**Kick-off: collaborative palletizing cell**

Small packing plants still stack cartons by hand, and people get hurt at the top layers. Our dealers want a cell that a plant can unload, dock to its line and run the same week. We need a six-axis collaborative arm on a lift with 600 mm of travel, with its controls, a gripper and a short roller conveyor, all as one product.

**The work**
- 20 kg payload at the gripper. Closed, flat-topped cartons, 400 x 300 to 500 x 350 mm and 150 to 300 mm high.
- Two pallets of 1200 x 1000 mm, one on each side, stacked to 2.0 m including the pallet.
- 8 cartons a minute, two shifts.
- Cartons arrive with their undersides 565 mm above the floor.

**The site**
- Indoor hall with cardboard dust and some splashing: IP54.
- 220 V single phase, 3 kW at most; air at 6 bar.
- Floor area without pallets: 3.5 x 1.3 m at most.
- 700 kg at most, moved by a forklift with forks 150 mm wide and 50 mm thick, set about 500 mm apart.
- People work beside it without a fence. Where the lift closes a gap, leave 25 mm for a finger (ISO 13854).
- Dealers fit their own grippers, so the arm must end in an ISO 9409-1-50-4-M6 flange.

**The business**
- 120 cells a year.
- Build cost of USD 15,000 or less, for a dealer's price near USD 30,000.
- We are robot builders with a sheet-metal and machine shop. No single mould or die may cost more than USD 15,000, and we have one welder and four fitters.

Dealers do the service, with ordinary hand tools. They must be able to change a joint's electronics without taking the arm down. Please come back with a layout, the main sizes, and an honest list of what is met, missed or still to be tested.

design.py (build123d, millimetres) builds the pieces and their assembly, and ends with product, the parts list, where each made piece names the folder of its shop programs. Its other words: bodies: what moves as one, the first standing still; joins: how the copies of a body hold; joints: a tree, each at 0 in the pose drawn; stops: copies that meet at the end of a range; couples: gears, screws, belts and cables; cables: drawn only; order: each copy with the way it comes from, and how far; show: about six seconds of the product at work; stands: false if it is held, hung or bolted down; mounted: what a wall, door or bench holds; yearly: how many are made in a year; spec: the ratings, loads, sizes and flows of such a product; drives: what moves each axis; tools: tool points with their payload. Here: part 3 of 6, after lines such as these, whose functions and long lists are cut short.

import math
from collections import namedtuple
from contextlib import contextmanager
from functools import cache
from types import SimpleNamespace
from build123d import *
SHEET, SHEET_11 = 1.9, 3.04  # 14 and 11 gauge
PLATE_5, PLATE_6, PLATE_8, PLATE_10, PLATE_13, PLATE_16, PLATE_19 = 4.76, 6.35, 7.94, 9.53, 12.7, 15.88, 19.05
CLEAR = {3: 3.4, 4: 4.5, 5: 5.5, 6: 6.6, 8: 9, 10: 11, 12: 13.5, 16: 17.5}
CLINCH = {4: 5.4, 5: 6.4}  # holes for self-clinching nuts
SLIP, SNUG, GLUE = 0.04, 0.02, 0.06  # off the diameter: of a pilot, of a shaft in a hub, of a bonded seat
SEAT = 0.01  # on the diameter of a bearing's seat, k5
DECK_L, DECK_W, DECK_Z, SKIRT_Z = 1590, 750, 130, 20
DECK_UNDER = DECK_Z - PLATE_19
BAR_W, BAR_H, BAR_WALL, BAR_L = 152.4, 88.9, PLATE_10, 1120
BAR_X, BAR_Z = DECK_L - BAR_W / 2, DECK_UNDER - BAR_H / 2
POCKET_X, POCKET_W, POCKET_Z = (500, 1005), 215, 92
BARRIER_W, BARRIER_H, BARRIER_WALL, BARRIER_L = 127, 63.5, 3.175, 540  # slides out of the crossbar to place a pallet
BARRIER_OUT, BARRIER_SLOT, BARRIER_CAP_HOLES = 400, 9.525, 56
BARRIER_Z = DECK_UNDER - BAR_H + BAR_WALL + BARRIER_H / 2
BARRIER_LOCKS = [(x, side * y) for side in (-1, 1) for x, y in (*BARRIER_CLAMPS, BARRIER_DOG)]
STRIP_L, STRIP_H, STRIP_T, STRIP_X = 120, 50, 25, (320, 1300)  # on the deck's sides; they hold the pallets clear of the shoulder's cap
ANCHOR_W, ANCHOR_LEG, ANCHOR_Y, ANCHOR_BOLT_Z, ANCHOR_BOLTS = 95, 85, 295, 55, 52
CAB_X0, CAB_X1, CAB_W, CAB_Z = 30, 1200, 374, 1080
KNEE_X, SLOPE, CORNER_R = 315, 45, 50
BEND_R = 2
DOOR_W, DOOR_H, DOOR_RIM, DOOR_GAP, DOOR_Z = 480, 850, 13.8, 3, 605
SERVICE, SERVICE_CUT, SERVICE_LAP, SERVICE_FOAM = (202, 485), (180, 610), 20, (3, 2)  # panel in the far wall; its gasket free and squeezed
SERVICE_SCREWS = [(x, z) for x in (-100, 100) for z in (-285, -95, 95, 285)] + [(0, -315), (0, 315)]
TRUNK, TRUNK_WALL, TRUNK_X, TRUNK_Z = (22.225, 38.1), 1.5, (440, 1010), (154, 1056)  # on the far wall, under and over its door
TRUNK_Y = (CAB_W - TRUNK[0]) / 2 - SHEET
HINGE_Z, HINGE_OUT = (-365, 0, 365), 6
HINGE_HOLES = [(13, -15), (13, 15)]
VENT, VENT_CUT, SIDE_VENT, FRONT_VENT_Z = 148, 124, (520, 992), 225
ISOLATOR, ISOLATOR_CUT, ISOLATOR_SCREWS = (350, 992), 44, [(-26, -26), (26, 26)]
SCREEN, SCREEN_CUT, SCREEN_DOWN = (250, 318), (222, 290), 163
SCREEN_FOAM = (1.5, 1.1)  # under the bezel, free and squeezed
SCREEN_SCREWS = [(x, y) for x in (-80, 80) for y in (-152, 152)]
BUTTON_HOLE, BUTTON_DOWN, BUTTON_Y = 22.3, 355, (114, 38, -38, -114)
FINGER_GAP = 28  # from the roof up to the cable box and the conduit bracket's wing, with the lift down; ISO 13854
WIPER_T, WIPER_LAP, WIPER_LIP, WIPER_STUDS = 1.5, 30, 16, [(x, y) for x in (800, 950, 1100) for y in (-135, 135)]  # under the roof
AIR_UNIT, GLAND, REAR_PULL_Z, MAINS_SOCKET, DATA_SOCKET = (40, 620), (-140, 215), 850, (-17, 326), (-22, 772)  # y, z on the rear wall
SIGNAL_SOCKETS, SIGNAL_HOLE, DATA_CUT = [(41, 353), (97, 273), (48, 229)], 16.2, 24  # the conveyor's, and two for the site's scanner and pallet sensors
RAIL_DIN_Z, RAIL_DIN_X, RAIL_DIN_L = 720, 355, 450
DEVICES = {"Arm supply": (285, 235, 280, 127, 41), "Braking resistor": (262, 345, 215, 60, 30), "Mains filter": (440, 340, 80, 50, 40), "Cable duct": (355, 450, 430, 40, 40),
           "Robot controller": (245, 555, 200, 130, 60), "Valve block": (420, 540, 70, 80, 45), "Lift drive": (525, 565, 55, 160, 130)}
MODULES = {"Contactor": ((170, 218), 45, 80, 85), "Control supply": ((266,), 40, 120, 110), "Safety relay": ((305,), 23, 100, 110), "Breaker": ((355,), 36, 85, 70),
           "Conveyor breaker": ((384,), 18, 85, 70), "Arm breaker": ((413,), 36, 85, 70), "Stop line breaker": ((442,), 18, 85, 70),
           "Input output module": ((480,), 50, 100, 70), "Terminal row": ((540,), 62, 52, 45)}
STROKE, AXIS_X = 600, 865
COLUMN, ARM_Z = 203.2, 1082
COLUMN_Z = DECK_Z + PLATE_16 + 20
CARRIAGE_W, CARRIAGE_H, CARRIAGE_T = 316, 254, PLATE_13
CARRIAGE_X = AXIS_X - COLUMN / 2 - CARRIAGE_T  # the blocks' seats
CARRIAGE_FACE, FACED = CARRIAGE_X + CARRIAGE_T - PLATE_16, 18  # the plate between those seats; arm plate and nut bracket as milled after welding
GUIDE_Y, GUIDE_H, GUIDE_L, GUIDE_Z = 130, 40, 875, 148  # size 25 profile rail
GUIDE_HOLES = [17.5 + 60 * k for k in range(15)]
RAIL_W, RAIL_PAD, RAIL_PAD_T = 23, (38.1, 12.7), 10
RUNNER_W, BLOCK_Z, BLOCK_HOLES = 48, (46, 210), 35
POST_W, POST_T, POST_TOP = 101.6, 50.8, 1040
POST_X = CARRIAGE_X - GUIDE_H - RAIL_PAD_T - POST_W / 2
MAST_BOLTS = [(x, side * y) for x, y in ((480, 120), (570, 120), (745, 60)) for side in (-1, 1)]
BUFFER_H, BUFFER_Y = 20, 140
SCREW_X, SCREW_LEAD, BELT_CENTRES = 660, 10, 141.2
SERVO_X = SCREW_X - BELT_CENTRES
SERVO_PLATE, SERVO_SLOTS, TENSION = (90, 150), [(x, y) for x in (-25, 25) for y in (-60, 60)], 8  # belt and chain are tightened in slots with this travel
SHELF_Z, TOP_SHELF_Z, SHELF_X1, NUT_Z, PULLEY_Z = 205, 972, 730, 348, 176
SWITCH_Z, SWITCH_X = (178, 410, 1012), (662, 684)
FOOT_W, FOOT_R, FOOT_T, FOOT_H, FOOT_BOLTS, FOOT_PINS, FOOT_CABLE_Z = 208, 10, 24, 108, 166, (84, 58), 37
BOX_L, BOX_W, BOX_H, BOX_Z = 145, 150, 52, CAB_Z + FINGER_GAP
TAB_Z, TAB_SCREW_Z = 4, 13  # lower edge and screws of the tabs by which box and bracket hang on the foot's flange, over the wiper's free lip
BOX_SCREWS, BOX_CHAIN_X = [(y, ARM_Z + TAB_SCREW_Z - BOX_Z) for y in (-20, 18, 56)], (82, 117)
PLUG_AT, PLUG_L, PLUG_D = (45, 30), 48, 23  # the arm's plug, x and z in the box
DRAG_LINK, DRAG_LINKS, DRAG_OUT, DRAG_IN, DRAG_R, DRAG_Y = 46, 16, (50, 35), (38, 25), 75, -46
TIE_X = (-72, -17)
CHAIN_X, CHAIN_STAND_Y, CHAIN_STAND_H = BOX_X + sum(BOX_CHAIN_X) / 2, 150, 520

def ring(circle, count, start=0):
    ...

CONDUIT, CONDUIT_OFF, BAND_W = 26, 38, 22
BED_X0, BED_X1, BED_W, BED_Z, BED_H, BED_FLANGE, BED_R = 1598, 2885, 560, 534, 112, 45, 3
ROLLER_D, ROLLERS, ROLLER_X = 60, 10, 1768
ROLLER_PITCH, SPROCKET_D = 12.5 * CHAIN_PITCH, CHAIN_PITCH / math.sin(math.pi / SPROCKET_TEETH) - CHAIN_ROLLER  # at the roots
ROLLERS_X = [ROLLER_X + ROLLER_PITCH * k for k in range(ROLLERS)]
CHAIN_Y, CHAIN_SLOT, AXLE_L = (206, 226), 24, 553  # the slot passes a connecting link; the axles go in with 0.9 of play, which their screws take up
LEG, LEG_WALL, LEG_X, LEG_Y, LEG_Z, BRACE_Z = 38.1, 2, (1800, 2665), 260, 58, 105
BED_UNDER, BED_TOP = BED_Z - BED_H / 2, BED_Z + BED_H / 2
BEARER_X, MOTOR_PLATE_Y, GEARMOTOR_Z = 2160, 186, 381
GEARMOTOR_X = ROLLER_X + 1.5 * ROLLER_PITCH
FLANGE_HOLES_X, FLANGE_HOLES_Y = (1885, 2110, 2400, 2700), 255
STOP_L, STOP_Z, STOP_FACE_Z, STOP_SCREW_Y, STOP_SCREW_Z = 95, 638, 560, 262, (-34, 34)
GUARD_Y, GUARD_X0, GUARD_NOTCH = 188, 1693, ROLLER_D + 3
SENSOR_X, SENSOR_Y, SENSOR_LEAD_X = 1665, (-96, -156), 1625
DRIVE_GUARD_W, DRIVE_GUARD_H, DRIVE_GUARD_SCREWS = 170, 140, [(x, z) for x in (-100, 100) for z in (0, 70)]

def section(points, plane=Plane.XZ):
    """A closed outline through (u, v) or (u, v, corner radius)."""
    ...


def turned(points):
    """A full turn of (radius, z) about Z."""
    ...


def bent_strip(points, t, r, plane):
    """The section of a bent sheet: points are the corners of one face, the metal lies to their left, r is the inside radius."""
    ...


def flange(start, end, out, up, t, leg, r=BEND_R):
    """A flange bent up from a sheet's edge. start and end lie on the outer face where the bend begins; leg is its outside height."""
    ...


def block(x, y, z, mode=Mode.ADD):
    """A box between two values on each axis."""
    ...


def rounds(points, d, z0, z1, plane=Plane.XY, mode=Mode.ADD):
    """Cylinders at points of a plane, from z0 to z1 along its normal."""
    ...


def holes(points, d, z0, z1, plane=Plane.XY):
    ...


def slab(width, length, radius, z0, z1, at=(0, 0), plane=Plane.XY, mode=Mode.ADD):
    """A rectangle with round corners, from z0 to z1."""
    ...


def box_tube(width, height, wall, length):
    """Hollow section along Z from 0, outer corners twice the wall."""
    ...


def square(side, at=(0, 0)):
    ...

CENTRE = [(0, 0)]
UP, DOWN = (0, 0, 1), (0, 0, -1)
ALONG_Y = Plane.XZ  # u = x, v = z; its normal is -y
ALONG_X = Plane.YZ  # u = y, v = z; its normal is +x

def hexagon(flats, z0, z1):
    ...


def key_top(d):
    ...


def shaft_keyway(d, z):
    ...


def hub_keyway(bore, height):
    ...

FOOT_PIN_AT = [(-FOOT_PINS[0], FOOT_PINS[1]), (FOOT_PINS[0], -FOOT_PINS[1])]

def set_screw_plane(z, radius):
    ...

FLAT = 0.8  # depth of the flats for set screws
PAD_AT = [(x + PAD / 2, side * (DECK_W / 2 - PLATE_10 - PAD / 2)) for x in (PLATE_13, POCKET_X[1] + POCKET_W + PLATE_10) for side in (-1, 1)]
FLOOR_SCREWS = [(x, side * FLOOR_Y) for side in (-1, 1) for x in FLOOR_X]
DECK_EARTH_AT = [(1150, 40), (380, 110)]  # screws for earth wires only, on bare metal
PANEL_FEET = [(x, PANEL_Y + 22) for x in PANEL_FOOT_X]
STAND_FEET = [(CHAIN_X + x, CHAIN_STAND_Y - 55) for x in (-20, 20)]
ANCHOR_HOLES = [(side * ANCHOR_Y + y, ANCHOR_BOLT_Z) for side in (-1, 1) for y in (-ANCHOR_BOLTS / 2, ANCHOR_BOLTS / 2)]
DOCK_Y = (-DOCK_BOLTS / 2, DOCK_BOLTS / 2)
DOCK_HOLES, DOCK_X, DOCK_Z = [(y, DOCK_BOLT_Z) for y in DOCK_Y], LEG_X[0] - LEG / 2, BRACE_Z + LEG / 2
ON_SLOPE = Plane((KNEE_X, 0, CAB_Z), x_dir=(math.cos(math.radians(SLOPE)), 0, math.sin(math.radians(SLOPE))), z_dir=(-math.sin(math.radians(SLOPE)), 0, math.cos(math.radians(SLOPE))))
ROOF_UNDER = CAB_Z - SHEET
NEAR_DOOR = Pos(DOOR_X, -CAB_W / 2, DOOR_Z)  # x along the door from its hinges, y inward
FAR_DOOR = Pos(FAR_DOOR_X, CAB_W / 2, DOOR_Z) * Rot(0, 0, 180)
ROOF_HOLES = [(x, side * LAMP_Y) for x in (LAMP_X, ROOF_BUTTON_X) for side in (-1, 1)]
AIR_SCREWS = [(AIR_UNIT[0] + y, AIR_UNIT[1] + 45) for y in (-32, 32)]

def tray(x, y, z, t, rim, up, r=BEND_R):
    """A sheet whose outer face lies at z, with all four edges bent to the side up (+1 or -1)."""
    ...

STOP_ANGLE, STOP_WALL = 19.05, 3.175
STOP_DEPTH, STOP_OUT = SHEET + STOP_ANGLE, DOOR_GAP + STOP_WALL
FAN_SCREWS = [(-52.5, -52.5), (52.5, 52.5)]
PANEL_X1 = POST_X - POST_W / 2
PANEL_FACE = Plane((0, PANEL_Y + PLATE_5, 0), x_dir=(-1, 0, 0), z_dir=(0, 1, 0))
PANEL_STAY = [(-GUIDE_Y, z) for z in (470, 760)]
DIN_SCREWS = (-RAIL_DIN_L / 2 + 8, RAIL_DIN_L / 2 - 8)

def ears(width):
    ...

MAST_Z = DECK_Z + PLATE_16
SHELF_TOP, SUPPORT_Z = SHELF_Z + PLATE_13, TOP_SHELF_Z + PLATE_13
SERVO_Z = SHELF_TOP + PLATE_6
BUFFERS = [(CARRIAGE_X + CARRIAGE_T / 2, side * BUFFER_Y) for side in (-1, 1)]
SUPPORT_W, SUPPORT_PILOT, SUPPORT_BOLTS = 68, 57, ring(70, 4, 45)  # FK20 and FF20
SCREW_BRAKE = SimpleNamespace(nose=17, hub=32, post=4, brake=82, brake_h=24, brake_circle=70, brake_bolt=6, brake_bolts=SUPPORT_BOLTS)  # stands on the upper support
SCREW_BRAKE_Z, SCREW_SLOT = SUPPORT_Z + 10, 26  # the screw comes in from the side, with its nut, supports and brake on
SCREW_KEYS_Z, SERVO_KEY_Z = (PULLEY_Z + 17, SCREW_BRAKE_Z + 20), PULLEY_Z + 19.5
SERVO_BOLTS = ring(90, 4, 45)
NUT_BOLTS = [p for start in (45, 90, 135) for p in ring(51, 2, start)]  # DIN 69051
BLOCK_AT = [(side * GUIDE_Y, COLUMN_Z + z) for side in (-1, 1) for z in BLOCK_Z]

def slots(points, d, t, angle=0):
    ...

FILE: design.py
ARM_PLATE_MIDDLE, ARM_PLATE_TOOLING = 90, square(60)  # under the hollow foot it stays as rolled, with holes for the screws that hold it while it is faced


def make_arm_plate(t=FACED):
    """Flush with the column, so that the roof's wiper lies on both. It is faced, tapped and reamed after welding."""
    with BuildPart() as plate:
        slab(COLUMN, COLUMN, 2 * PLATE_6, 0, t)
        Box(ARM_PLATE_MIDDLE, ARM_PLATE_MIDDLE, PLATE_19, align=(Align.CENTER, Align.CENTER, Align.MIN))
        holes(square(FOOT_BOLTS), 12, 0, t)
        holes(FOOT_PIN_AT, 8, 0, t)
        holes(ARM_PLATE_TOOLING, CLEAR[6], 0, PLATE_19)
    return plate.part


CARRIAGE_HOLES = [p for y, z in BLOCK_AT for p in square(BLOCK_HOLES, (y, z - COLUMN_Z))]
CARRIAGE_SEATS = [(-CARRIAGE_W / 2, RUNNER_W / 2 - GUIDE_Y), (CARRIAGE_W / 2, GUIDE_Y - RUNNER_W / 2 - 0.5)]  # edge and shoulder; only the near blocks bear on theirs
CARRIAGE_TOOLING = square(120, (0, CARRIAGE_H / 2))  # for the screws that hold it while it is milled


def make_carriage_plate(seats=True):
    """The seats of the four blocks lie on z = 0; they are milled after welding."""
    under = CARRIAGE_FACE - CARRIAGE_X
    with BuildPart() as plate:
        slab(CARRIAGE_W, CARRIAGE_H, 4, under, CARRIAGE_T, at=(0, CARRIAGE_H / 2))
        for span in CARRIAGE_SEATS if seats else ():
            block(span, (0, CARRIAGE_H), (under, 0), Mode.SUBTRACT)
        holes(CARRIAGE_HOLES + CARRIAGE_TOOLING, CLEAR[6], under, CARRIAGE_T)
    return plate.part


def make_nut_bracket(t=FACED):
    """Rests on the nut's flange with its underside, which is faced after welding."""
    reach = CARRIAGE_FACE - SCREW_X
    with BuildPart() as bracket:
        extrude(section([(-42, -45, 20), (reach, -70), (reach, 70), (-42, 45, 20)], Plane.XY.offset(FACED - t)), t)
        holes(CENTRE, SCREW_SLOT, FACED - t, FACED)
        block((-42, 0), (-SCREW_SLOT / 2, SCREW_SLOT / 2), (FACED - t, FACED), Mode.SUBTRACT)
        holes(NUT_BOLTS, 6, FACED - t, FACED)
    return bracket.part


def rail_section(play):
    half = [(RAIL_W / 2, 0), (RAIL_W / 2, 9), (9, 12), (RAIL_W / 2, 15), (RAIL_W / 2, 22)]
    return [*[(x + play, z + play * (z > 20)) for x, z in half], *[(-x - play, z + play * (z > 20)) for x, z in half[::-1]]]


def make_guide_rail():
    """Lies on z = 0 and runs along y."""
    with BuildPart() as rail:
        extrude(section(rail_section(0)), GUIDE_L, dir=(0, 1, 0))
        with Locations(*[(0, y, 22) for y in GUIDE_HOLES]):
            CounterBoreHole(3.5, 5.5, 9, 22)
    return rail.part


def make_guide_block():
    with BuildPart() as runner:
        block((-RUNNER_W / 2, RUNNER_W / 2), (-42, 42), (5.5, GUIDE_H))
        extrude(section(rail_section(0.04)), 42, both=True, mode=Mode.SUBTRACT)
        holes(square(BLOCK_HOLES), 6, GUIDE_H - 8, GUIDE_H)
    return runner.part


SCREW_ENDS = (PULLEY_Z + 2, SHELF_Z, SHELF_TOP + 44, SUPPORT_Z - 9, SCREW_BRAKE_Z, SCREW_BRAKE_Z + 32)


def make_ball_screw():
    with BuildPart() as screw:
        for d, z0, z1 in zip((17 - SNUG, 20 + SEAT, 25, 20 + SEAT, 17 - SNUG), SCREW_ENDS, SCREW_ENDS[1:]):
            rounds(CENTRE, d, z0, z1)
        for z in SCREW_KEYS_Z:
            shaft_keyway(17, z)
    return screw.part


def make_ball_nut():
    with BuildPart() as nut:
        turned([(12.55, -70), (20, -70), (20, 0), (31, 0), (31, 12), (12.55, 12)])
        holes(NUT_BOLTS, CLEAR[6], 0, 12)
    return nut.part


def make_screw_support(flange_t, boss):
    """A flanged bearing unit standing on z = 0, its pilot in the plate."""
    with BuildPart() as support:
        slab(SUPPORT_W, SUPPORT_W, 6, 0, flange_t)
        rounds(CENTRE, SUPPORT_PILOT, -9, boss)
        holes(CENTRE, 32.1, -9, boss)
        holes(SUPPORT_BOLTS, CLEAR[6], 0, flange_t)
    return support.part


def make_servo():
    """80 mm frame with brake and encoder, its flange on z = 0."""
    with BuildPart() as servo:
        slab(80, 80, 5, 0, 10)
        extrude(section([(x * 40, y * 40) for x, y in ((1, -0.3), (1, 0.3), (0.3, 1), (-0.3, 1), (-1, 0.3), (-1, -0.3), (-0.3, -1), (0.3, -1))], Plane.XY.offset(10)), 135)
        rounds(CENTRE, 70, -3, 170)
        block((-12, 12), (-54, -30), (100, 130))
        holes(CENTRE, 19.1, -3, 60)
        holes(SERVO_BOLTS, CLEAR[6], 0, 10)
    return servo.part


def make_drive_shaft(d, out, inside, key_z=None):
    """A motor's output shaft with a keyway or a flat toward +x, standing out to -z."""
    with BuildPart() as shaft:
        rounds(CENTRE, d - SNUG, -out, inside)
        if key_z:
            shaft_keyway(d, key_z)
        else:
            block((d / 2 - FLAT, d), (-d, d), (-out, -12), Mode.SUBTRACT)
    return shaft.part


def make_pulley(d, bore):
    r, hub = d / 2, bore / 2 + 8
    with BuildPart() as pulley:
        turned([(bore / 2, 0), (r + 4, 0), (r + 4, 1), (r, 1), (r, 17), (r + 4, 17), (r + 4, 18), (hub, 18), (hub, 28), (bore / 2, 28)])
        hub_keyway(bore, 28)
        holes(CENTRE, 5, 0, hub + 1, set_screw_plane(23, 0))
    return pulley.part


def make_loop(wheels, thickness, width):
    """A belt or chain round wheels (x, y, diameter), listed anticlockwise; it lies about z = 0."""
    def outline(grow):
        rims = [(Vector(x, y), d / 2 + grow) for x, y, d in wheels]
        spans = []
        for (a, ra), (b, rb) in zip(rims, rims[1:] + rims[:1]):
            out = (b - a).normalized().rotate(Axis.Z, -math.degrees(math.acos((ra - rb) / (b - a).length)))
            spans.append((a + out * ra, b + out * rb))
        edges = []
        for (a, b), (c, _) in zip(spans, spans[1:] + spans[:1]):
            edges += [Edge.make_line(a, b), Edge.make_tangent_arc(b, b - a, c)]
        return Face(Wire(edges))
    with BuildPart() as loop:
        extrude(outline(thickness), width / 2, both=True)
        extrude(outline(0), width / 2, both=True, mode=Mode.SUBTRACT)
    return loop.part


def make_buffer():
    with BuildPart() as buffer:
        turned([(0, -13), (4, -13), (4, 0), (12.5, 0), (12.5, BUFFER_H, 2), (0, BUFFER_H)])
    return buffer.part


def make_proximity_switch():
    """Lies on z = 0; its face, toward -x, stands 2.5 from the carriage."""
    with BuildPart() as switch:
        block((SWITCH_X[0] + 2.5 - CARRIAGE_FACE, 8), (-8, 8), (0, 10))
        holes([(SWITCH_X[0] - x, 0) for x in SWITCH_X], CLEAR[4], 0, 10)
    return switch.part


# ================================================================ cable box, drag chain and conduit bracket
BOX_GLAND, BOX_CHAIN_Z = (35, 22), 11


def make_cable_box():
    """Its front wall runs on down as a tab; a driver reaches the tab's screws under the rear wall."""
    half = BOX_W / 2 - BED_R - SHEET_11
    with BuildPart() as box:
        tray((0, BOX_L), (-BOX_W / 2, BOX_W / 2), BOX_H, SHEET_11, BOX_H, -1, BED_R)
        block((0, SHEET_11), (-half, half), (ARM_Z + TAB_Z - BOX_Z, 0))
        holes(BOX_SCREWS, CLEAR[6], 0, SHEET_11, ALONG_X)
        holes([(0, ARM_Z + FOOT_CABLE_Z - BOX_Z)], 18, 0, SHEET_11, ALONG_X)
        holes([(x, BOX_CHAIN_Z) for x in BOX_CHAIN_X], CLEAR[5], -BOX_W, BOX_W, ALONG_Y)
        holes([BOX_GLAND], 32.5, 0, BOX_W, ALONG_Y)
    return box.part


def make_arm_plug():
    """Both halves of the coupling at which the arm comes off the lift's leads, on a saddle under the box's top. Along x"""
    with BuildPart() as plug:
        rounds(CENTRE, PLUG_D - 3, 0, PLUG_L, ALONG_X)
        rounds(CENTRE, PLUG_D, 8, 22, ALONG_X)
        block((24, PLUG_L), (-12, 12), (0, BOX_H - SHEET_11 - PLUG_AT[1]))
    return plug.part


CHAIN_TOP, CHAIN_BEND = BOX_Z + BOX_CHAIN_Z, 310
CHAIN_PARTED = CHAIN_TOP - 12 - DRAG_LINKS * DRAG_LINK  # the chain is drawn in two lengths that meet here, as it lies with the lift down


def make_drag_chain():
    """The run that hangs from the cable box, with its bracket; the screws lie on z = 0."""
    half, span, end = BOX_W / 2 - SHEET_11, (BOX_CHAIN_X[1] - BOX_CHAIN_X[0]) / 2, CHAIN_PARTED - CHAIN_TOP
    with BuildPart() as chain:
        block((-DRAG_OUT[0] / 2, DRAG_OUT[0] / 2), (-half, half), (-4.5, 4.5))
        slab(*DRAG_OUT, 1, end, 0, at=(0, DRAG_Y))
        slab(*DRAG_IN, 1, end, 4.5, at=(0, DRAG_Y), mode=Mode.SUBTRACT)
        with Locations(*[(0, DRAG_Y, -26 - k * DRAG_LINK) for k in range(DRAG_LINKS)]):
            Box(DRAG_IN[0] - 2, DRAG_OUT[1], 28, mode=Mode.SUBTRACT)
        for side in (-1, 1):
            holes([(-span, 0), (span, 0)], 5, side * half, side * (half - CHAIN_THREAD), ALONG_Y)
    return chain.part


STAND_SCREWS = [(x, CHAIN_STAND_H - 20) for x in (-20, 20)]
CHAIN_THREAD, ANCHOR_THREAD = 15, 17
ANCHOR_Z = DECK_Z + STAND_SCREWS[0][1]


def make_chain_stand():
    """Holds the drag chain's fixed end 500 above the deck; its back lies on y = 0"""
    with BuildPart() as stand:
        extrude(bent_strip([(-80, 0), (0, 0), (0, CHAIN_STAND_H)], PLATE_10, 15, ALONG_X), 35, both=True)
        holes([(x - CHAIN_X, y - CHAIN_STAND_Y) for x, y in STAND_FEET], CLEAR[6], 0, PLATE_10)
        holes(STAND_SCREWS, CLEAR[6], 0, PLATE_10, ALONG_Y)
    return stand.part


def make_chain_anchor():
    """The drag chain's fixed end, with the run that hangs from it and the bend up to the other length"""
    fixed = DRAG_Y + 2 * DRAG_R - CHAIN_STAND_Y + PLATE_10
    moving, bend, parted = fixed - 2 * DRAG_R, CHAIN_BEND - ANCHOR_Z, CHAIN_PARTED - ANCHOR_Z
    with BuildPart() as anchor:
        block((-32, 32), (fixed - DRAG_OUT[1] / 2, 0), (-20, 20))
        for size, mode in ((DRAG_OUT, Mode.ADD), (DRAG_IN, Mode.SUBTRACT)):
            slab(*size, 1, bend, 20, at=(0, fixed), mode=mode)
            slab(*size, 1, bend, parted - 0.2, at=(0, moving), mode=mode)
            link_section = section([(i * size[0] / 2, moving + k * size[1] / 2, 1) for i, k in ((-1, -1), (1, -1), (1, 1), (-1, 1))], Plane.XY.offset(bend))
            revolve(link_section, Axis((0, fixed - DRAG_R, bend), (1, 0, 0)), 180, mode=mode)
        with Locations(*[(0, fixed, -k * DRAG_LINK) for k in range(1, int(-bend / DRAG_LINK) + 1)]):
            Box(DRAG_IN[0] - 2, DRAG_OUT[1], 28, mode=Mode.SUBTRACT)
        holes([(x, 0) for x, _ in STAND_SCREWS], 6, 0, ANCHOR_THREAD, ALONG_Y)
    return anchor.part


def make_conduit_gland():
    with BuildPart() as gland:
        turned([(CONDUIT / 2 + 0.5, -10), (16, -10), (16, 0), (20, 0), (20, 7), (18, 7), (18, 24), (CONDUIT / 2 + 0.5, 24)])
    return gland.part


TIE_BEND, TIE_WING, TIE_H, TIE_STEP_R = 58, 120, 42, 5


def make_conduit_bracket():
    """Screwed to the foot's flange; the conduit is tied along it and its wing, which steps up clear of fingers on the roof. In the foot's frame."""
    y, corner = -FOOT_W / 2, -FOOT_W / 2 - 12
    wing = (corner - TIE_WING * math.cos(math.radians(TIE_BEND)), y + TIE_WING * math.sin(math.radians(TIE_BEND)))
    step, beyond, under = FOOT_R - FOOT_W / 2, corner - TIE_WING, CAB_Z + FINGER_GAP - ARM_Z
    with BuildPart() as bracket:
        extrude(bent_strip([(10, y), (corner, y), wing], PLATE_5, 5, Plane.XY.offset(TAB_Z)), TIE_H)
        extrude(section([(beyond, 0), (step, 0), (step, under, TIE_STEP_R), (beyond, under)], ALONG_Y), FOOT_W, both=True, mode=Mode.SUBTRACT)
        holes([(x, TAB_SCREW_Z) for x in TIE_X], CLEAR[6], -y, -y + PLATE_5, ALONG_Y)
    return bracket.part


# ================================================================ conveyor
BED_IN = BED_W / 2 - SHEET_11
LEG_L = BED_UNDER - LEG_Z - PLATE_13
TIE_SPAN = 2 * LEG_Y - LEG
GEARMOTOR_BOLTS = ring(104, 4, 45)


def make_bed_rail():
    """The far rail, about the rollers' height; turned over, it is the near one."""
    y, h = BED_W / 2, BED_H / 2
    with BuildPart() as rail:
        extrude(bent_strip([(y - BED_FLANGE, -h), (y, -h), (y, h), (y - BED_FLANGE, h)], SHEET_11, BED_R, ALONG_X.offset(BED_X0)), BED_X1 - BED_X0)
        holes([(x, 0) for x in ROLLERS_X], CLEAR[8], -y, -BED_IN, ALONG_Y)
        holes([(x, FLANGE_HOLES_Y) for x in FLANGE_HOLES_X], CLINCH[5], 0, h)
    return rail.part


def make_rail_end():
    """Welded into a rail for the end stop's screws"""
    w, h = BED_FLANGE - SHEET_11, BED_H - 2 * SHEET_11
    with BuildPart() as end:
        slab(w, h, BED_R + 1, 0, PLATE_10)
        holes([(STOP_SCREW_Y - BED_IN + w / 2, z) for z in STOP_SCREW_Z], 8, 0, PLATE_10)
    return end.part


def make_stand_tube(length):
    with BuildPart() as tube:
        box_tube(LEG, LEG, LEG_WALL, length)
    return tube.part


def make_docking_tie():
    """The low cross tie toward the deck."""
    with BuildPart() as tie:
        box_tube(LEG, LEG, LEG_WALL, TIE_SPAN)
        holes([(0, TIE_SPAN / 2 + y) for y in DOCK_Y], CLEAR[6], -LEG, LEG, ALONG_X)
    return tie.part


def make_leg_plate():
    with BuildPart() as plate:
        slab(LEG, LEG, 2 * LEG_WALL, 0, PLATE_13)
        holes(CENTRE, 12, 0, PLATE_13)
    return plate.part


def make_motor_plate():
    """Hangs between two bearers, about the gearmotor's axis; its slots tighten the chain"""
    x0, x1, top = LEG_X[0] + LEG / 2 - GEARMOTOR_X, BEARER_X - LEG / 2 - GEARMOTOR_X, BED_UNDER - GEARMOTOR_Z
    with BuildPart() as plate:
        extrude(section([(x0, top), (x0, -55, 10), (115, -55, 10), (x1, top - LEG), (x1, top)], Plane.XY), PLATE_6)
        slots(CENTRE, 36, PLATE_6, 90)
        slots(GEARMOTOR_BOLTS, CLEAR[6], PLATE_6, 90)
        holes(DRIVE_GUARD_SCREWS, 5, 0, PLATE_6)
    return plate.part


def make_end_stop():
    x0, half, heel = BED_X0 - SHEET_11, BED_W / 2, BED_R + SHEET_11
    x1 = x0 + STOP_L
    with BuildPart() as stop:
        block((x0 + heel, x1), (heel - half, half - heel), (STOP_Z - SHEET_11, STOP_Z))
        flange((x0 + heel, heel - half, STOP_Z), (x0 + heel, half - heel, STOP_Z), (-1, 0, 0), (0, 0, -1), SHEET_11, STOP_Z - BED_UNDER, BED_R)
        for side in (-1, 1):
            flange((x0 + heel, side * (half - heel), STOP_Z), (x1, side * (half - heel), STOP_Z), (0, side, 0), (0, 0, -1), SHEET_11, STOP_Z - BED_TOP - 1, BED_R)
        flange((x1, BED_FLANGE + 3 - half, STOP_Z), (x1, GUARD_Y - 4, STOP_Z), (1, 0, 0), DOWN, SHEET_11, STOP_Z - STOP_FACE_Z, BED_R)  # the face that the cartons meet
        holes([(side * STOP_SCREW_Y, BED_Z + z) for side in (-1, 1) for z in STOP_SCREW_Z], CLEAR[8], x0, BED_X0, ALONG_X)
        holes([(SENSOR_X + u, y + v) for y in SENSOR_Y for u, v in SENSOR_SCREWS], CLINCH[4], STOP_Z - SHEET_11, STOP_Z)
        holes([(SENSOR_LEAD_X, y) for y in SENSOR_Y], 9, STOP_Z - SHEET_11, STOP_Z)
    return stop.part


GUARD_LOW, TRAY_Z = BED_Z - GUARD_NOTCH / 2, BED_UNDER + SHEET_11


def make_chain_guard():
    """Top, notched side and ends of the chains' case."""
    top, heel = BED_TOP + SHEET, BEND_R + SHEET
    with BuildPart() as guard:
        extrude(bent_strip([(BED_W / 2, top), (GUARD_Y, top), (GUARD_Y, GUARD_LOW + 1)], SHEET, BEND_R, ALONG_X.offset(GUARD_X0)), BED_X1 - GUARD_X0)
        for x, out, y in ((GUARD_X0, -1, BED_W / 2 - BED_FLANGE - 2), (BED_X1, 1, BED_W / 2)):
            flange((x, GUARD_Y + heel + 1, top), (x, y, top), (out, 0, 0), DOWN, SHEET, top - TRAY_Z - heel)
        holes([(x, BED_Z) for x in ROLLERS_X], GUARD_NOTCH, -GUARD_Y, -GUARD_Y - SHEET, ALONG_Y)
        for x in ROLLERS_X:
            block((x - GUARD_NOTCH / 2, x + GUARD_NOTCH / 2), (GUARD_Y, GUARD_Y + SHEET), (GUARD_LOW, BED_Z), Mode.SUBTRACT)
        holes([(x, FLANGE_HOLES_Y) for x in FLANGE_HOLES_X], CLEAR[5], BED_TOP, top)
    return guard.part


def make_chain_tray():
    """Floor of the chains' case, with a slot for the drive chain"""
    with BuildPart() as floor:
        extrude(bent_strip([(GUARD_Y, GUARD_LOW), (GUARD_Y, TRAY_Z), (FLANGE_HOLES_Y, TRAY_Z)], SHEET, BEND_R, ALONG_X.offset(GUARD_X0)), BED_X1 - GUARD_X0)
        slab(DRIVE_GUARD_W, CHAIN_SLOT, 3, TRAY_Z, TRAY_Z + SHEET, at=(GEARMOTOR_X, CHAIN_Y[0]), mode=Mode.SUBTRACT)
    return floor.part


def make_drive_guard():
    """Covers the gearmotor's sprocket at the sides and below; its feet lie on z = 0"""
    w, deep, foot, low = DRIVE_GUARD_W / 2, 38, DRIVE_GUARD_SCREWS[-1][0] + 12, -50
    with BuildPart() as guard:
        extrude(bent_strip([(-foot, 0), (-w, 0), (-w, deep), (w, deep), (w, 0), (foot, 0)], SHEET, BEND_R, ALONG_Y.offset(-low)), DRIVE_GUARD_H, dir=(0, 1, 0))
        flange((3 - w, low, deep + SHEET), (w - 3, low, deep + SHEET), (0, -1, 0), DOWN, SHEET, deep)
        holes(DRIVE_GUARD_SCREWS, CLEAR[5], 0, SHEET)
    return guard.part


SENSOR_SCREWS = [(-16, -8), (-16, 8)]


def make_sensor_bracket():
    with BuildPart() as bracket:
        extrude(bent_strip([(-24, 0), (0, 0), (0, 34)], SHEET_11, 4, ALONG_Y), 15, both=True)
        holes(SENSOR_SCREWS, CLEAR[4], 0, SHEET_11)
        holes([(0, 21)], 12.3, -SHEET_11, 0, ALONG_X)
    return bracket.part

def make_grommet():
    """For a 9 mm hole"""
    with BuildPart() as grommet:
        turned([(2.5, 1.5), (6, 1.5, 1), (6, 0), (4.65, 0), (4.65, -SHEET_11), (5.3, -SHEET_11), (4, -6), (2.5, -6)])
    return grommet.part


def make_carton_sensor():
    with BuildPart() as sensor:
        add(hexagon(17, 0, 4))
        rounds(CENTRE, 12, -26, 14)
    return sensor.part


def sprocket_teeth(z):
    """A 06B sprocket, drawn to the roots of its teeth."""
    rounds(CENTRE, SPROCKET_D, z - 2.6, z + 2.6)


def make_roller():
    """Along Z, the sprockets toward +z."""
    with BuildPart() as roller:
        rounds(CENTRE, ROLLER_D, 6 - BED_IN, GUARD_Y + 6)
        rounds(CENTRE, 36, 0, CHAIN_Y[1] + 8)
        for z in CHAIN_Y:
            sprocket_teeth(z)
        holes(CENTRE, ROLLER_D - 3, 26 - BED_IN, GUARD_Y - 14)
        holes(CENTRE, 12.1, -BED_IN, BED_IN)
    return roller.part


def make_roller_axle():
    with BuildPart() as axle:
        rounds(CENTRE, 12, -AXLE_L / 2, AXLE_L / 2)
        for side in (-1, 1):
            holes(CENTRE, 8, side * AXLE_L / 2, side * (AXLE_L / 2 - 16))
    return axle.part


def make_gearmotor():
    """90 mm frame, its face on z = 0"""
    with BuildPart() as motor:
        slab(90, 90, 5, 0, 65)
        rounds(CENTRE, 88, 65, 205)
        rounds(CENTRE, 34, -5, 0)
        block((-25, 25), (-70, -30), (90, 150))
        holes(CENTRE, 15.1, -5, 40)
        holes(GEARMOTOR_BOLTS, 6, 0, 14)
    return motor.part


def make_drive_sprocket():
    with BuildPart() as sprocket:
        sprocket_teeth(0)
        rounds(CENTRE, 32, -14, 0)
        holes(CENTRE, 15, -14, 3)
        holes(CENTRE, 5, 0, 17, set_screw_plane(-9, 0))
    return sprocket.part


CONTROL_W, CONTROL_H, CONTROL_D, CONTROL_SEAM = 196, 250, 170, 24
CONTROL_EAR = (FLANGE_HOLES_X[1] - FLANGE_HOLES_X[0]) / 2


def make_control_box():
    """The conveyor's speed box. It hangs from z = 0 by two ears, and its lid looks to -y."""
    front = FLANGE_HOLES_Y - BED_W / 2 + 4
    with BuildPart() as box:
        slab(CONTROL_W, CONTROL_D, 4, -CONTROL_H, 0, at=(0, front + CONTROL_D / 2))
        slab(2 * CONTROL_EAR + 18, 30, 4, -2, 0)
        holes([(-CONTROL_EAR, 0), (CONTROL_EAR, 0)], CLEAR[5], -2, 0)
        with BuildSketch(ALONG_X.offset(-CONTROL_W / 2)):  # cooling slots
            with Locations(*[(front + 42 + 32 * k, z) for k in range(4) for z in (-67, -143)]):
                SlotOverall(26, 9, rotation=-45)
        extrude(amount=3, mode=Mode.SUBTRACT)
        with BuildSketch(ALONG_Y.offset(-front - CONTROL_SEAM)):  # the lid's seam
            with Locations((0, -CONTROL_H / 2 - 1)):
                Rectangle(CONTROL_W, CONTROL_H - 2)
                Rectangle(CONTROL_W - 2, CONTROL_H - 4, mode=Mode.SUBTRACT)
        extrude(amount=1, mode=Mode.SUBTRACT)
        rounds([(x, z) for x in (-85, 85) for z in (-55, -225)], 8, -front, 2 - front, ALONG_Y)  # lid screws
        rounds([(x, 40) for x in (-40, 10, 60)], 18, -CONTROL_H - 16, -CONTROL_H)  # glands
    return box.part


def make_keypad():
    with BuildPart() as pad:
        slab(86, 62, 3, 0, 4)
        slab(60, 18, 1, 3, 4, at=(0, 16), mode=Mode.SUBTRACT)
        rounds([(x, y) for x in (-28, -9, 9, 28) for y in (-5, -20)], 10, 4, 5.5)
    return pad.part


def make_selector():
    with BuildPart() as knob:
        rounds(CENTRE, 28, 0, 9)
        slab(8, 26, 3, 9, 22)
    return knob.part


# ================================================================ where everything stands, in the order of assembly
PLACES, BODIES, JOINS, JOINTS, COUPLES, DRIVES, STOPS = {}, {"frame": []}, [], [], [], [], []
BENCHES = [[]]  # the order of assembly, and above it the groups that are being built aside
HOME, FLIP = Location(), Rot(0, 180, 0)


def point(frame, *at):
    return [round(v, 3) for v in (frame * Pos(*(at or (0, 0, 0)))).position]


def heading(frame, way=UP):
    return [round(v, 6) for v in (frame * Pos(*way)).position - frame.position]


def spots(frame, points, z=0):
    return [frame * Pos(u, v, z) for u, v in points]


def stand(piece, body, place):
    PLACES.setdefault(piece, []).append(place)
    name = f"{piece}-{len(PLACES[piece])}"
    BODIES.setdefault(body, []).append(name)
    return name


def put(piece, body, places, way=UP, travel=60, join=None, **how):
    """Copies of a piece, each coming from way in its own frame. join: (kind, copy, ...). Gives their names."""
    names, last = [], None
    for place in places if isinstance(places, list) else [places]:
        names.append(stand(piece, body, place))
        if heading(place, way) != last:
            last = heading(place, way)
            BENCHES[-1].append({"put": [], **(how or {"from": last, "travel": travel})})
        BENCHES[-1][-1]["put"].append(names[-1])
        JOINS.extend([names[-1], other, join[0]] for other in (join or ())[1:])
    return names if isinstance(places, list) else names[0]


def unit(parts, frame, way=UP, travel=60):
    """The parts (piece, body) or (piece, body, place) of one bought unit, put in together."""
    names = [stand(piece, body, own[0] if own else frame) for piece, body, *own in parts]
    BENCHES[-1].append({"put": names, "from": heading(frame, way), "travel": travel})
    return names


def screws(kind, d, length, body, places, travel=None, path=None):
    """path: the whole way out, first from the screw's hole and then from among other pieces."""
    if path:
        return [put(f"{kind} M{d}x{length}", body, place, path=path) for place in places]
    return put(f"{kind} M{d}x{length}", body, places, travel=travel or length + 4)


@contextmanager
def bench(name, frame, way, travel):
    """What is put inside is built aside, and then comes in as one."""
    BENCHES.append([])
    yield
    steps = BENCHES.pop()
    BENCHES[-1] += [{"group": name, "steps": steps}, {"put": ["@" + name], "from": heading(frame, way), "travel": travel}]


def hinge(name, on, moves, frame, way=UP, **more):
    JOINTS.append({"name": name, "type": "hinge", "on": on, "moves": moves, "at": point(frame), "axis": heading(frame, way), **more})


def facing(origin, normal, x_dir):
    return Plane(origin, x_dir=x_dir, z_dir=normal).location


def clinch_nuts(d, body, places, sheet):
    put(f"Clinch nut M{d}", body, places, travel=8, join=("press", sheet))


def weld_studs(body, places, sheet):
    put("Weld stud", body, places, travel=14, join=("weld", sheet))


def lock_nuts(body, places, over):
    """Washer and nut on weld studs, over what they clamp."""
    put("Washer M6", body, [place * Pos(0, 0, over) for place in places], travel=14)
    put("Lock nut M6", body, [place * Pos(0, 0, over + 1.6) for place in places], travel=14)


X, Y = (1, 0, 0), (0, 1, 0)
BACK, NEAR = (-1, 0, 0), (0, -1, 0)
LUG = 0.8  # an earth stud's washer lies on its collar; the ring terminal between them isn't drawn
# Every screw in the arm, the lift's drive and the gripper, and every set screw, goes in with threadlocker; plugs and nipples with thread sealant.

# ---------------------------------------------------------------- deck: fillet welds, from below
deck = put("Deck plate", "frame", Pos(0, 0, DECK_UNDER))
crossbar = put("Crossbar", "frame", facing((BAR_X, 0, BAR_Z), Y, BACK), NEAR, 100, ("weld", deck))
skirts = [put("Skirt", "frame", facing((0, y, 0), NEAR, X), NEAR, 120, ("weld", deck, crossbar)) for y in (PLATE_10 - DECK_W / 2, DECK_W / 2)]
front_rib = put("Front rib", "frame", facing((0, 0, 0), X, Y), NEAR, 120, ("weld", deck, *skirts))
ribs = put("Pocket rib", "frame", [facing((x + dx, 0, 0), X, Y) for x in POCKET_X for dx in (-PLATE_10, POCKET_W)], NEAR, 120, ("weld", deck, *skirts))
for (x, y), rib in zip(PAD_AT, (front_rib, front_rib, ribs[-1], ribs[-1])):
    put("Foot pad", "frame", Pos(x, y, SKIRT_Z), DOWN, 60, ("weld", rib, skirts[y > 0]))
for side, skirt in zip((-1, 1), skirts):
    put("Pallet strip", "frame", [Pos(x, side * DECK_W / 2, DECK_Z) * Rot(0, 0, 90 - 90 * side) for x in STRIP_X], Y, 60, ("weld", deck, skirt))
put("Deck foot", "frame", spots(HOME, PAD_AT), DOWN, 70)
for side, name in ((-1, "near barrier"), (1, "far barrier")):
    end = facing((BAR_X, side * BAR_L / 2, BARRIER_Z), (0, side, 0), X)
    with bench(name, end, UP, BARRIER_L + 10):
        barrier = put("Barrier", name, facing((BAR_X, side * (BAR_L - BARRIER_L) / 2 + BARRIER_L / 2, BARRIER_Z), NEAR, X))
        barrier_cap = put("Barrier cap", name, end, join=("weld", barrier))
    *clamps_at, dog_at = [Pos(BAR_X + x, y, BARRIER_Z + BARRIER_H / 2 + 16) for x, y in BARRIER_LOCKS if side * y > 0]
    clamps, (dog,) = screws("Set screw", 8, 16, "frame", clamps_at, 45), screws("Set screw", 8, 20, "frame", [dog_at], 45)
    JOINTS.append({"name": name, "type": "slide", "on": "frame", "moves": name, "at": point(end), "axis": [0, side, 0], "range": [0, BARRIER_OUT], "holds_by": [clamps[0], barrier]})
    STOPS += [{"joint": name, "at": 0, "between": [barrier_cap, crossbar]}, {"joint": name, "at": BARRIER_OUT, "between": [barrier, dog]}]
anchors = put("Anchor bracket", "frame", spots(HOME, [(0, -ANCHOR_Y), (0, ANCHOR_Y)]), BACK)
screws("Screw", 12, 20, "frame", [facing((-PLATE_8, y, z), BACK, Y) for y, z in ANCHOR_HOLES])
DECK_EARTH = spots(HOME, DECK_EARTH_AT, DECK_Z)
put("Washer M6", "frame", DECK_EARTH, travel=14)
screws("Screw", 6, 12, "frame", spots(HOME, DECK_EARTH_AT, DECK_Z + 1.6))
put("Docking bracket", "frame", HOME, X)
screws("Button screw", 8, 12, "frame", [facing((DECK_L + SHEET_11, y, z), X, Y) for y, z in DOCK_HOLES])

# ---------------------------------------------------------------- lift
with bench("mast", HOME, UP, 60):
    mast_base = put("Mast base", "frame", Pos(0, 0, DECK_Z))
    posts = [put(piece, "frame", Pos(POST_X, side * GUIDE_Y, MAST_Z), join=("weld", mast_base)) for piece, side in (("Near post", -1), ("Far post", 1))]
    put("Drive shelf", "frame", Pos(0, 0, SHELF_Z), BACK, 140, ("weld", *posts))
    put("Top shelf", "frame", Pos(0, 0, TOP_SHELF_Z), BACK, 140, ("weld", *posts))
    put("Mast head", "frame", Pos(0, 0, POST_TOP), join=("weld", *posts))
    RAILS_AT = [facing((CARRIAGE_X - GUIDE_H, side * GUIDE_Y, GUIDE_Z), X, Y) for side in (-1, 1)]
    for rail, post in zip(RAILS_AT, posts):
        put("Rail pad", "frame", rail, travel=100, join=("weld", post))
screws("Screw", 16, 35, "frame", spots(HOME, MAST_BOLTS, MAST_Z))
lower_buffers = put("Buffer", "frame", spots(HOME, BUFFERS, MAST_Z), travel=18)
upper_buffers = put("Buffer", "frame", [place * FLIP for place in spots(HOME, BUFFERS, POST_TOP)], travel=18)
for rail in RAILS_AT:  # each is pressed to its shoulder; the blocks are pushed up to reach the lowest screws
    _, *blocks = unit([("Guide rail", "frame"), *[("Guide block", "lift", rail * Pos(0, COLUMN_Z + z - GUIDE_Z, 0)) for z in BLOCK_Z]], rail, travel=100)
    screws("Screw", 6, 25, "frame", spots(rail, [(0, y) for y in GUIDE_HOLES[5:]], 13), 120)
    screws("Screw", 6, 25, "frame", spots(rail, [(0, y) for y in GUIDE_HOLES[:5]], 13), 120)
    BENCHES[-1][-1]["aside"] = {name: [0, 0, STROKE / 2] for name in blocks}
# Lower end, home and upper end; the end switches answer 10 before the buffers. In its lowest 25, where the foot and its tabs near the roof, the lift runs at 10 mm/s.
SWITCHES = [facing((SWITCH_X[0], POST_T / 2 - GUIDE_Y, z), Y, BACK) for z in SWITCH_Z]
for place in SWITCHES:
    put("Proximity switch", "frame", place, travel=30)
    screws("Screw", 4, 16, "frame", spots(place, [(SWITCH_X[0] - x, 0) for x in SWITCH_X], 10))
SCREW_AT, SERVO_AT = Pos(SCREW_X, 0, 0), Pos(SERVO_X, 0, 0) * Rot(0, 0, 180)
SCREW_TURN = SCREW_AT * Rot(0, 0, 150)
# The screw is changed as one group, under the roof and out through the far door, with the column propped and the servo off.
with bench("screw drive", HOME, UP, 0):
    ball_screw = unit([("Ball screw", "lift screw"), ("Ball nut", "lift", SCREW_AT * Pos(0, 0, NUT_Z - 12))], SCREW_TURN)
    lower_support = unit([("Fixed support", "frame"), ("Fixed support sleeve", "lift screw", SCREW_AT * Pos(0, 0, SHELF_TOP - 9))], SCREW_AT * Pos(0, 0, SHELF_TOP), DOWN, 90)
    upper_support = unit([("Free support", "frame"), ("Free support sleeve", "lift screw", SCREW_AT * Pos(0, 0, SUPPORT_Z - 9))], SCREW_AT * Pos(0, 0, SUPPORT_Z))
    put("Key 5x5x20", "lift screw", [SCREW_TURN * Pos(0, 0, z) for z in SCREW_KEYS_Z], X, 15, ("press", ball_screw[0]))
    unit([("Screw brake", "frame"), ("Screw brake disc", "lift screw", SCREW_TURN * Pos(0, 0, SCREW_BRAKE_Z))], SCREW_AT * Pos(0, 0, SCREW_BRAKE_Z), travel=40)
    screws("Set screw", 4, 6, "lift screw", [SCREW_TURN * set_screw_plane(SCREW_BRAKE_Z + SCREW_BRAKE.brake_h + 3, key_top(17) + 6).location])
BENCHES[-1][-1] = {"put": ["@screw drive"], "path": [[0, 0, 42], [-250, 0, 0]]}
JOINS += [[ball_screw[0], lower_support[1], "press"], [ball_screw[0], upper_support[1], "press"]]
for u, v in SUPPORT_BOLTS:
    screws("Screw", 6, 35, "frame", [SCREW_AT * Pos(u, v, SHELF_TOP + 22)], path=[[0, 0, 37], [math.copysign(250, u), 0, 0]])
screws("Screw", 6, 45, "frame", spots(SCREW_AT, SUPPORT_BOLTS, SCREW_BRAKE_Z + SCREW_BRAKE.brake_h), 85)
carriage_at = facing((CARRIAGE_X, 0, COLUMN_Z), X, Y)
with bench("column", HOME, X, 200):
    column = put("Column", "lift", Pos(AXIS_X, 0, COLUMN_Z))
    put("Arm plate", "lift", Pos(AXIS_X, 0, ARM_Z - FACED), join=("weld", column))
    carriage = put("Carriage plate", "lift", carriage_at, DOWN, join=("weld", column))
    put("Nut bracket", "lift", Pos(SCREW_X, 0, NUT_Z), BACK, join=("weld", carriage))
screws("Screw", 6, 20, "lift", spots(carriage_at, CARRIAGE_HOLES, CARRIAGE_T))
for u, v in NUT_BOLTS:
    screws("Screw", 6, 25, "lift", [SCREW_AT * Pos(u, v, NUT_Z - 12) * FLIP], path=[[0, 0, -29], [0, math.copysign(30, v), 0], [-250, 0, 0]])
put("Servo plate", "frame", SERVO_AT * Pos(0, 0, SHELF_TOP))
screws("Screw", 6, 16, "frame", spots(SERVO_AT, SERVO_SLOTS, SERVO_Z))
with bench("servo", HOME, UP, 60):
    servo = unit([("Lift servo", "frame"), ("Lift servo shaft", "lift motor")], SERVO_AT * Pos(0, 0, SERVO_Z))
    put("Key 6x6x20", "lift motor", SERVO_AT * Pos(0, 0, SERVO_KEY_Z), X, 15, ("press", servo[1]))
screws("Screw", 6, 16, "frame", spots(SERVO_AT, SERVO_BOLTS, SERVO_Z + 10))
pulleys = [put(piece, body, at * Pos(0, 0, PULLEY_Z), path=[[0, 0, -28], [-260, 0, 0]]) for piece, body, at in (("Screw pulley", "lift screw", SCREW_TURN), ("Servo pulley", "lift motor", SERVO_AT))][::-1]
lift_belt = put("Lift belt", "frame", Pos(0, 0, PULLEY_Z + 9), in_place="wound")
for at, bore, body in ((SERVO_AT, 19, "lift motor"), (SCREW_TURN, 17, "lift screw")):
    screws("Set screw", 5, 8, body, [at * set_screw_plane(PULLEY_Z + 23, key_top(bore) + 8).location], 240)
JOINTS.append({"name": "lift", "type": "slide", "on": "frame", "moves": "lift", "at": [CARRIAGE_X - GUIDE_H / 2, 0, COLUMN_Z + CARRIAGE_H / 2], "axis": [0, 0, 1], "range": [0, STROKE]})
hinge("lift screw", "frame", "lift screw", SCREW_AT * Pos(0, 0, SHELF_TOP))
hinge("lift motor", "frame", "lift motor", SERVO_AT * Pos(0, 0, SHELF_TOP))
COUPLES += [{"follows": "lift screw", "drive": "lift", "ratio": -360 / SCREW_LEAD, "between": ball_screw, "unit": True},
            {"follows": "lift motor", "drive": "lift screw", "between": pulleys, "belt": lift_belt}]
STOPS += [{"joint": "lift", "at": 0, "between": [carriage, lower_buffers[0]]}, {"joint": "lift", "at": STROKE, "between": [carriage, upper_buffers[0]]}]
DRIVES.append({"joint": "lift", "by": servo, "rated": 2500, "peak": 7000, "speed": 100, "brake": True})  # 2.39 N m x 2 on a 10 mm lead, 83% efficient; the load asks 1.9 N m of the screw's brake
STAND_AT = Pos(CHAIN_X, CHAIN_STAND_Y, DECK_Z)
put("Chain stand", "frame", STAND_AT)
screws("Screw", 6, 20, "frame", spots(HOME, STAND_FEET, DECK_Z + PLATE_10))
put("Chain anchor", "frame", STAND_AT * Pos(0, -PLATE_10, STAND_SCREWS[0][1]), NEAR)
screws("Screw", 6, 25, "frame", [STAND_AT * facing((x, 0, z), Y, X) for x, z in STAND_SCREWS])

# ---------------------------------------------------------------- electrical plate
put("Electrical plate", "frame", HOME, NEAR)
screws("Screw", 6, 16, "frame", spots(HOME, PANEL_FEET, DECK_Z + PLATE_5))
screws("Screw", 6, 12, "frame", [facing((PANEL_X1 - PLATE_5, y, z), BACK, Y) for y, z in PANEL_STAY])
for name, (x, z, w, _, _) in DEVICES.items():
    put(name, "frame", PANEL_FACE.location * Pos(-x, z, 0), travel=20)
    screws("Button screw", 4, 6, "frame", spots(PANEL_FACE.location * Pos(-x, z, 0), ears(w), 2))
din_rail = put("DIN rail", "frame", PANEL_FACE.location * Pos(-RAIL_DIN_X, RAIL_DIN_Z, 0))
screws("Button screw", 4, 6, "frame", spots(PANEL_FACE.location, [(u - RAIL_DIN_X, RAIL_DIN_Z) for u in DIN_SCREWS], 1))
for name, (xs, *_) in MODULES.items():
    put(name, "frame", spots(PANEL_FACE.location, [(-x, RAIL_DIN_Z) for x in xs]), travel=20, join=("snap", din_rail))

# ---------------------------------------------------------------- cabinet: corner seams welded and ground
NEAR_WALL, REAR_WALL, PANEL = facing((0, -CAB_W / 2, 0), NEAR, X), facing((CAB_X1, 0, 0), X, Y), ON_SLOPE.location
DOORS = [("door", NEAR_DOOR * Rot(90, 0, 0)), ("far door", FAR_DOOR * Rot(90, 0, 0))]  # z out of the cabinet, y up


def through_panel(piece, places, more=(), thread=22):
    """A part from outside and its nut from inside."""
    for place in places:
        unit([(piece, "frame"), *[(part, "frame") for part in more]], place, travel=45)
        put(f"Panel nut M{thread}", "frame", place * Pos(0, 0, -SHEET - 4), DOWN, 40)


HINGE_NUTS = {side: [Pos(side * u - DOOR_GAP / 2, z + v, -SHEET) * FLIP for z in HINGE_Z for u, v in HINGE_HOLES] for side in (-1, 1)}  # wall, door
WALL_EARTH, DOOR_EARTH = Pos(-30, -180, -SHEET) * FLIP, Pos(45, -80, -SHEET) * FLIP
MAIN_EARTH, ROOF_STUDS = REAR_WALL * Pos(GLAND[0] + 70, GLAND[1], -SHEET) * FLIP, [place * FLIP for place in spots(HOME, WIPER_STUDS, ROOF_UNDER)]
SERVICE_AT = facing((SERVICE[0], CAB_W / 2, SERVICE[1]), Y, BACK)
SERVICE_EARTH = SERVICE_AT * Pos(-50, -250, SERVICE_FOAM[1]) * FLIP
DOOR_SIDES = [("Door stop", DOOR_W, 0), ("Door stop", DOOR_W, 180), ("Door stop rail", DOOR_H, 90), ("Door stop rail", DOOR_H, 270)]
door_seals = []
put("Sill strip", "frame", Pos(CAB_X1, 0, DECK_Z), join=("glue", deck))
with bench("cabinet", HOME, UP, 1000):
    walls = [put("Near wall", "frame", HOME)]
    front_wall = put("Front wall", "frame", HOME, BACK, join=("weld", *walls))
    walls.append(put("Far wall", "frame", HOME, Y, join=("weld", front_wall)))
    rear_wall = put("Rear wall", "frame", REAR_WALL * Pos(0, 0, -SHEET), join=("weld", *walls))
    roof = put("Roof", "frame", HOME, join=("weld", *walls, front_wall, rear_wall))
    door_frames = [[put(piece, "frame", at * Pos(DOOR_W / 2, 0, 0) * Rot(0, 0, angle) * facing((across / 2 + STOP_OUT, 0, -STOP_DEPTH), Y, BACK), NEAR, 30, ("weld", wall))
                    for piece, across, angle in DOOR_SIDES] for (_, at), wall in zip(DOORS, walls)]
    for z in TRUNK_Z:
        trunking = put("Trunking", "frame", facing((TRUNK_X[0], TRUNK_Y, z), X, Y), BACK, 30, ("weld", walls[1]))
        for x, out in zip(TRUNK_X, (-1, 1)):
            put("Trunking bush", "frame", facing((x, TRUNK_Y, z), (out, 0, 0), Y), join=("press", trunking), path=[[12 * out, 0, 0], [0, -150, 0], [0, 0, -z]])
    weld_studs("frame", ROOF_STUDS, roof)
    weld_studs("frame", [MAIN_EARTH], rear_wall)
    for (_, at), wall in zip(DOORS, walls):
        weld_studs("frame", [at * WALL_EARTH], wall)
        clinch_nuts(4, "frame", [at * place for place in HINGE_NUTS[-1]], wall)
    clinch_nuts(4, "frame", [place * FLIP for place in spots(REAR_WALL, AIR_SCREWS, -SHEET)], rear_wall)
    clinch_nuts(4, "frame", [place * FLIP for place in spots(SERVICE_AT, SERVICE_SCREWS, -SHEET)], walls[1])
    lock_nuts("frame", [MAIN_EARTH, *[at * WALL_EARTH for _, at in DOORS]], LUG)
    wiper = put("Roof wiper", "frame", Pos(0, 0, ROOF_UNDER - WIPER_T), DOWN)
    put("Wiper frame", "frame", Pos(0, 0, ROOF_UNDER - 0.8 * WIPER_T - SHEET), DOWN)
    lock_nuts("frame", ROOF_STUDS, 0.8 * WIPER_T + SHEET)
    for (_, at), stops in zip(DOORS, door_frames):
        door_seals.append(put("Door seal", "frame", at * Pos(DOOR_W / 2, 0, STOP_WALL - STOP_DEPTH), join=("glue", *stops)))
    put("Screen seal", "frame", PANEL * Pos(-SCREEN_DOWN, 0, 0), join=("glue", roof))
    bezel, gasket, pane = unit([("Touch screen", "frame"), ("Screen gasket", "frame"), ("Screen glass", "frame")], PANEL * Pos(-SCREEN_DOWN, 0, SCREEN_FOAM[1]))
    JOINS.extend([[bezel, gasket, "glue"], [gasket, pane, "glue"]])
    screws("Button screw", 4, 8, "frame", [place * FLIP for place in spots(PANEL * Pos(-SCREEN_DOWN, 0, 0), SCREEN_SCREWS, -SHEET)])
    stop_at, *buttons_at = spots(PANEL, [(-BUTTON_DOWN, y) for y in BUTTON_Y])
    through_panel("Stop button", [stop_at], ["Stop button collar"])
    through_panel("Push button", buttons_at + spots(HOME, ROOF_HOLES[2:], CAB_Z))
    through_panel("Lamp base", spots(HOME, ROOF_HOLES[:2], CAB_Z), ["Lamp dome"])
    through_panel("Mains gland", spots(REAR_WALL, [GLAND]))
    through_panel("Panel socket", spots(REAR_WALL, [MAINS_SOCKET]))
    through_panel("Signal socket", spots(REAR_WALL, SIGNAL_SOCKETS), thread=16)
    put("Data socket", "frame", REAR_WALL * Pos(*DATA_SOCKET, 0), join=("snap", rear_wall))
    unit([("Isolator", "frame"), ("Isolator knob", "frame")], NEAR_WALL * Pos(*ISOLATOR, 0), travel=65)
    screws("Button screw", 4, 8, "frame", [place * FLIP for place in spots(NEAR_WALL * Pos(*ISOLATOR, 0), ISOLATOR_SCREWS, -SHEET)], path=[[0, 100, 0], [0, 0, -1000]])
    put("Vent", "frame", NEAR_WALL * Pos(*SIDE_VENT, 0), join=("snap", walls[0]))
    FAN_AT = facing((CAB_X0, 0, FRONT_VENT_Z), BACK, NEAR)
    with bench("filter fan", FAN_AT, UP, 60):
        fan_vent = put("Vent", "frame", FAN_AT, join=("snap", front_wall))
        put("Fan", "frame", FAN_AT * Pos(0, 0, -39), DOWN)
        screws("Screw", 4, 35, "frame", [place * FLIP for place in spots(FAN_AT, FAN_SCREWS, -39)])
    put("Flush pull", "frame", REAR_WALL * Pos(0, REAR_PULL_Z, 0) * Rot(0, 0, 90), join=("snap", rear_wall))
for x, y in FLOOR_SCREWS:  # the front pair through the service opening, the rear pair through the near door
    side = 1 if x < KNEE_X else -1
    screws("Screw", 6, 16, "frame", [Pos(x, y, DECK_Z + SHEET)], path=[[0, 0, 25], [0, side * 115 - y, 0], [side * 70, 0, 0], [0, 0, 250], [0, side * 150, 0]])
put("Service gasket", "frame", SERVICE_AT, join=("glue", walls[1]))
with bench("service panel", SERVICE_AT, UP, 30):
    weld_studs("frame", [SERVICE_EARTH], put("Service panel", "frame", SERVICE_AT * Pos(0, 0, SERVICE_FOAM[1])))
    lock_nuts("frame", [SERVICE_EARTH], LUG)
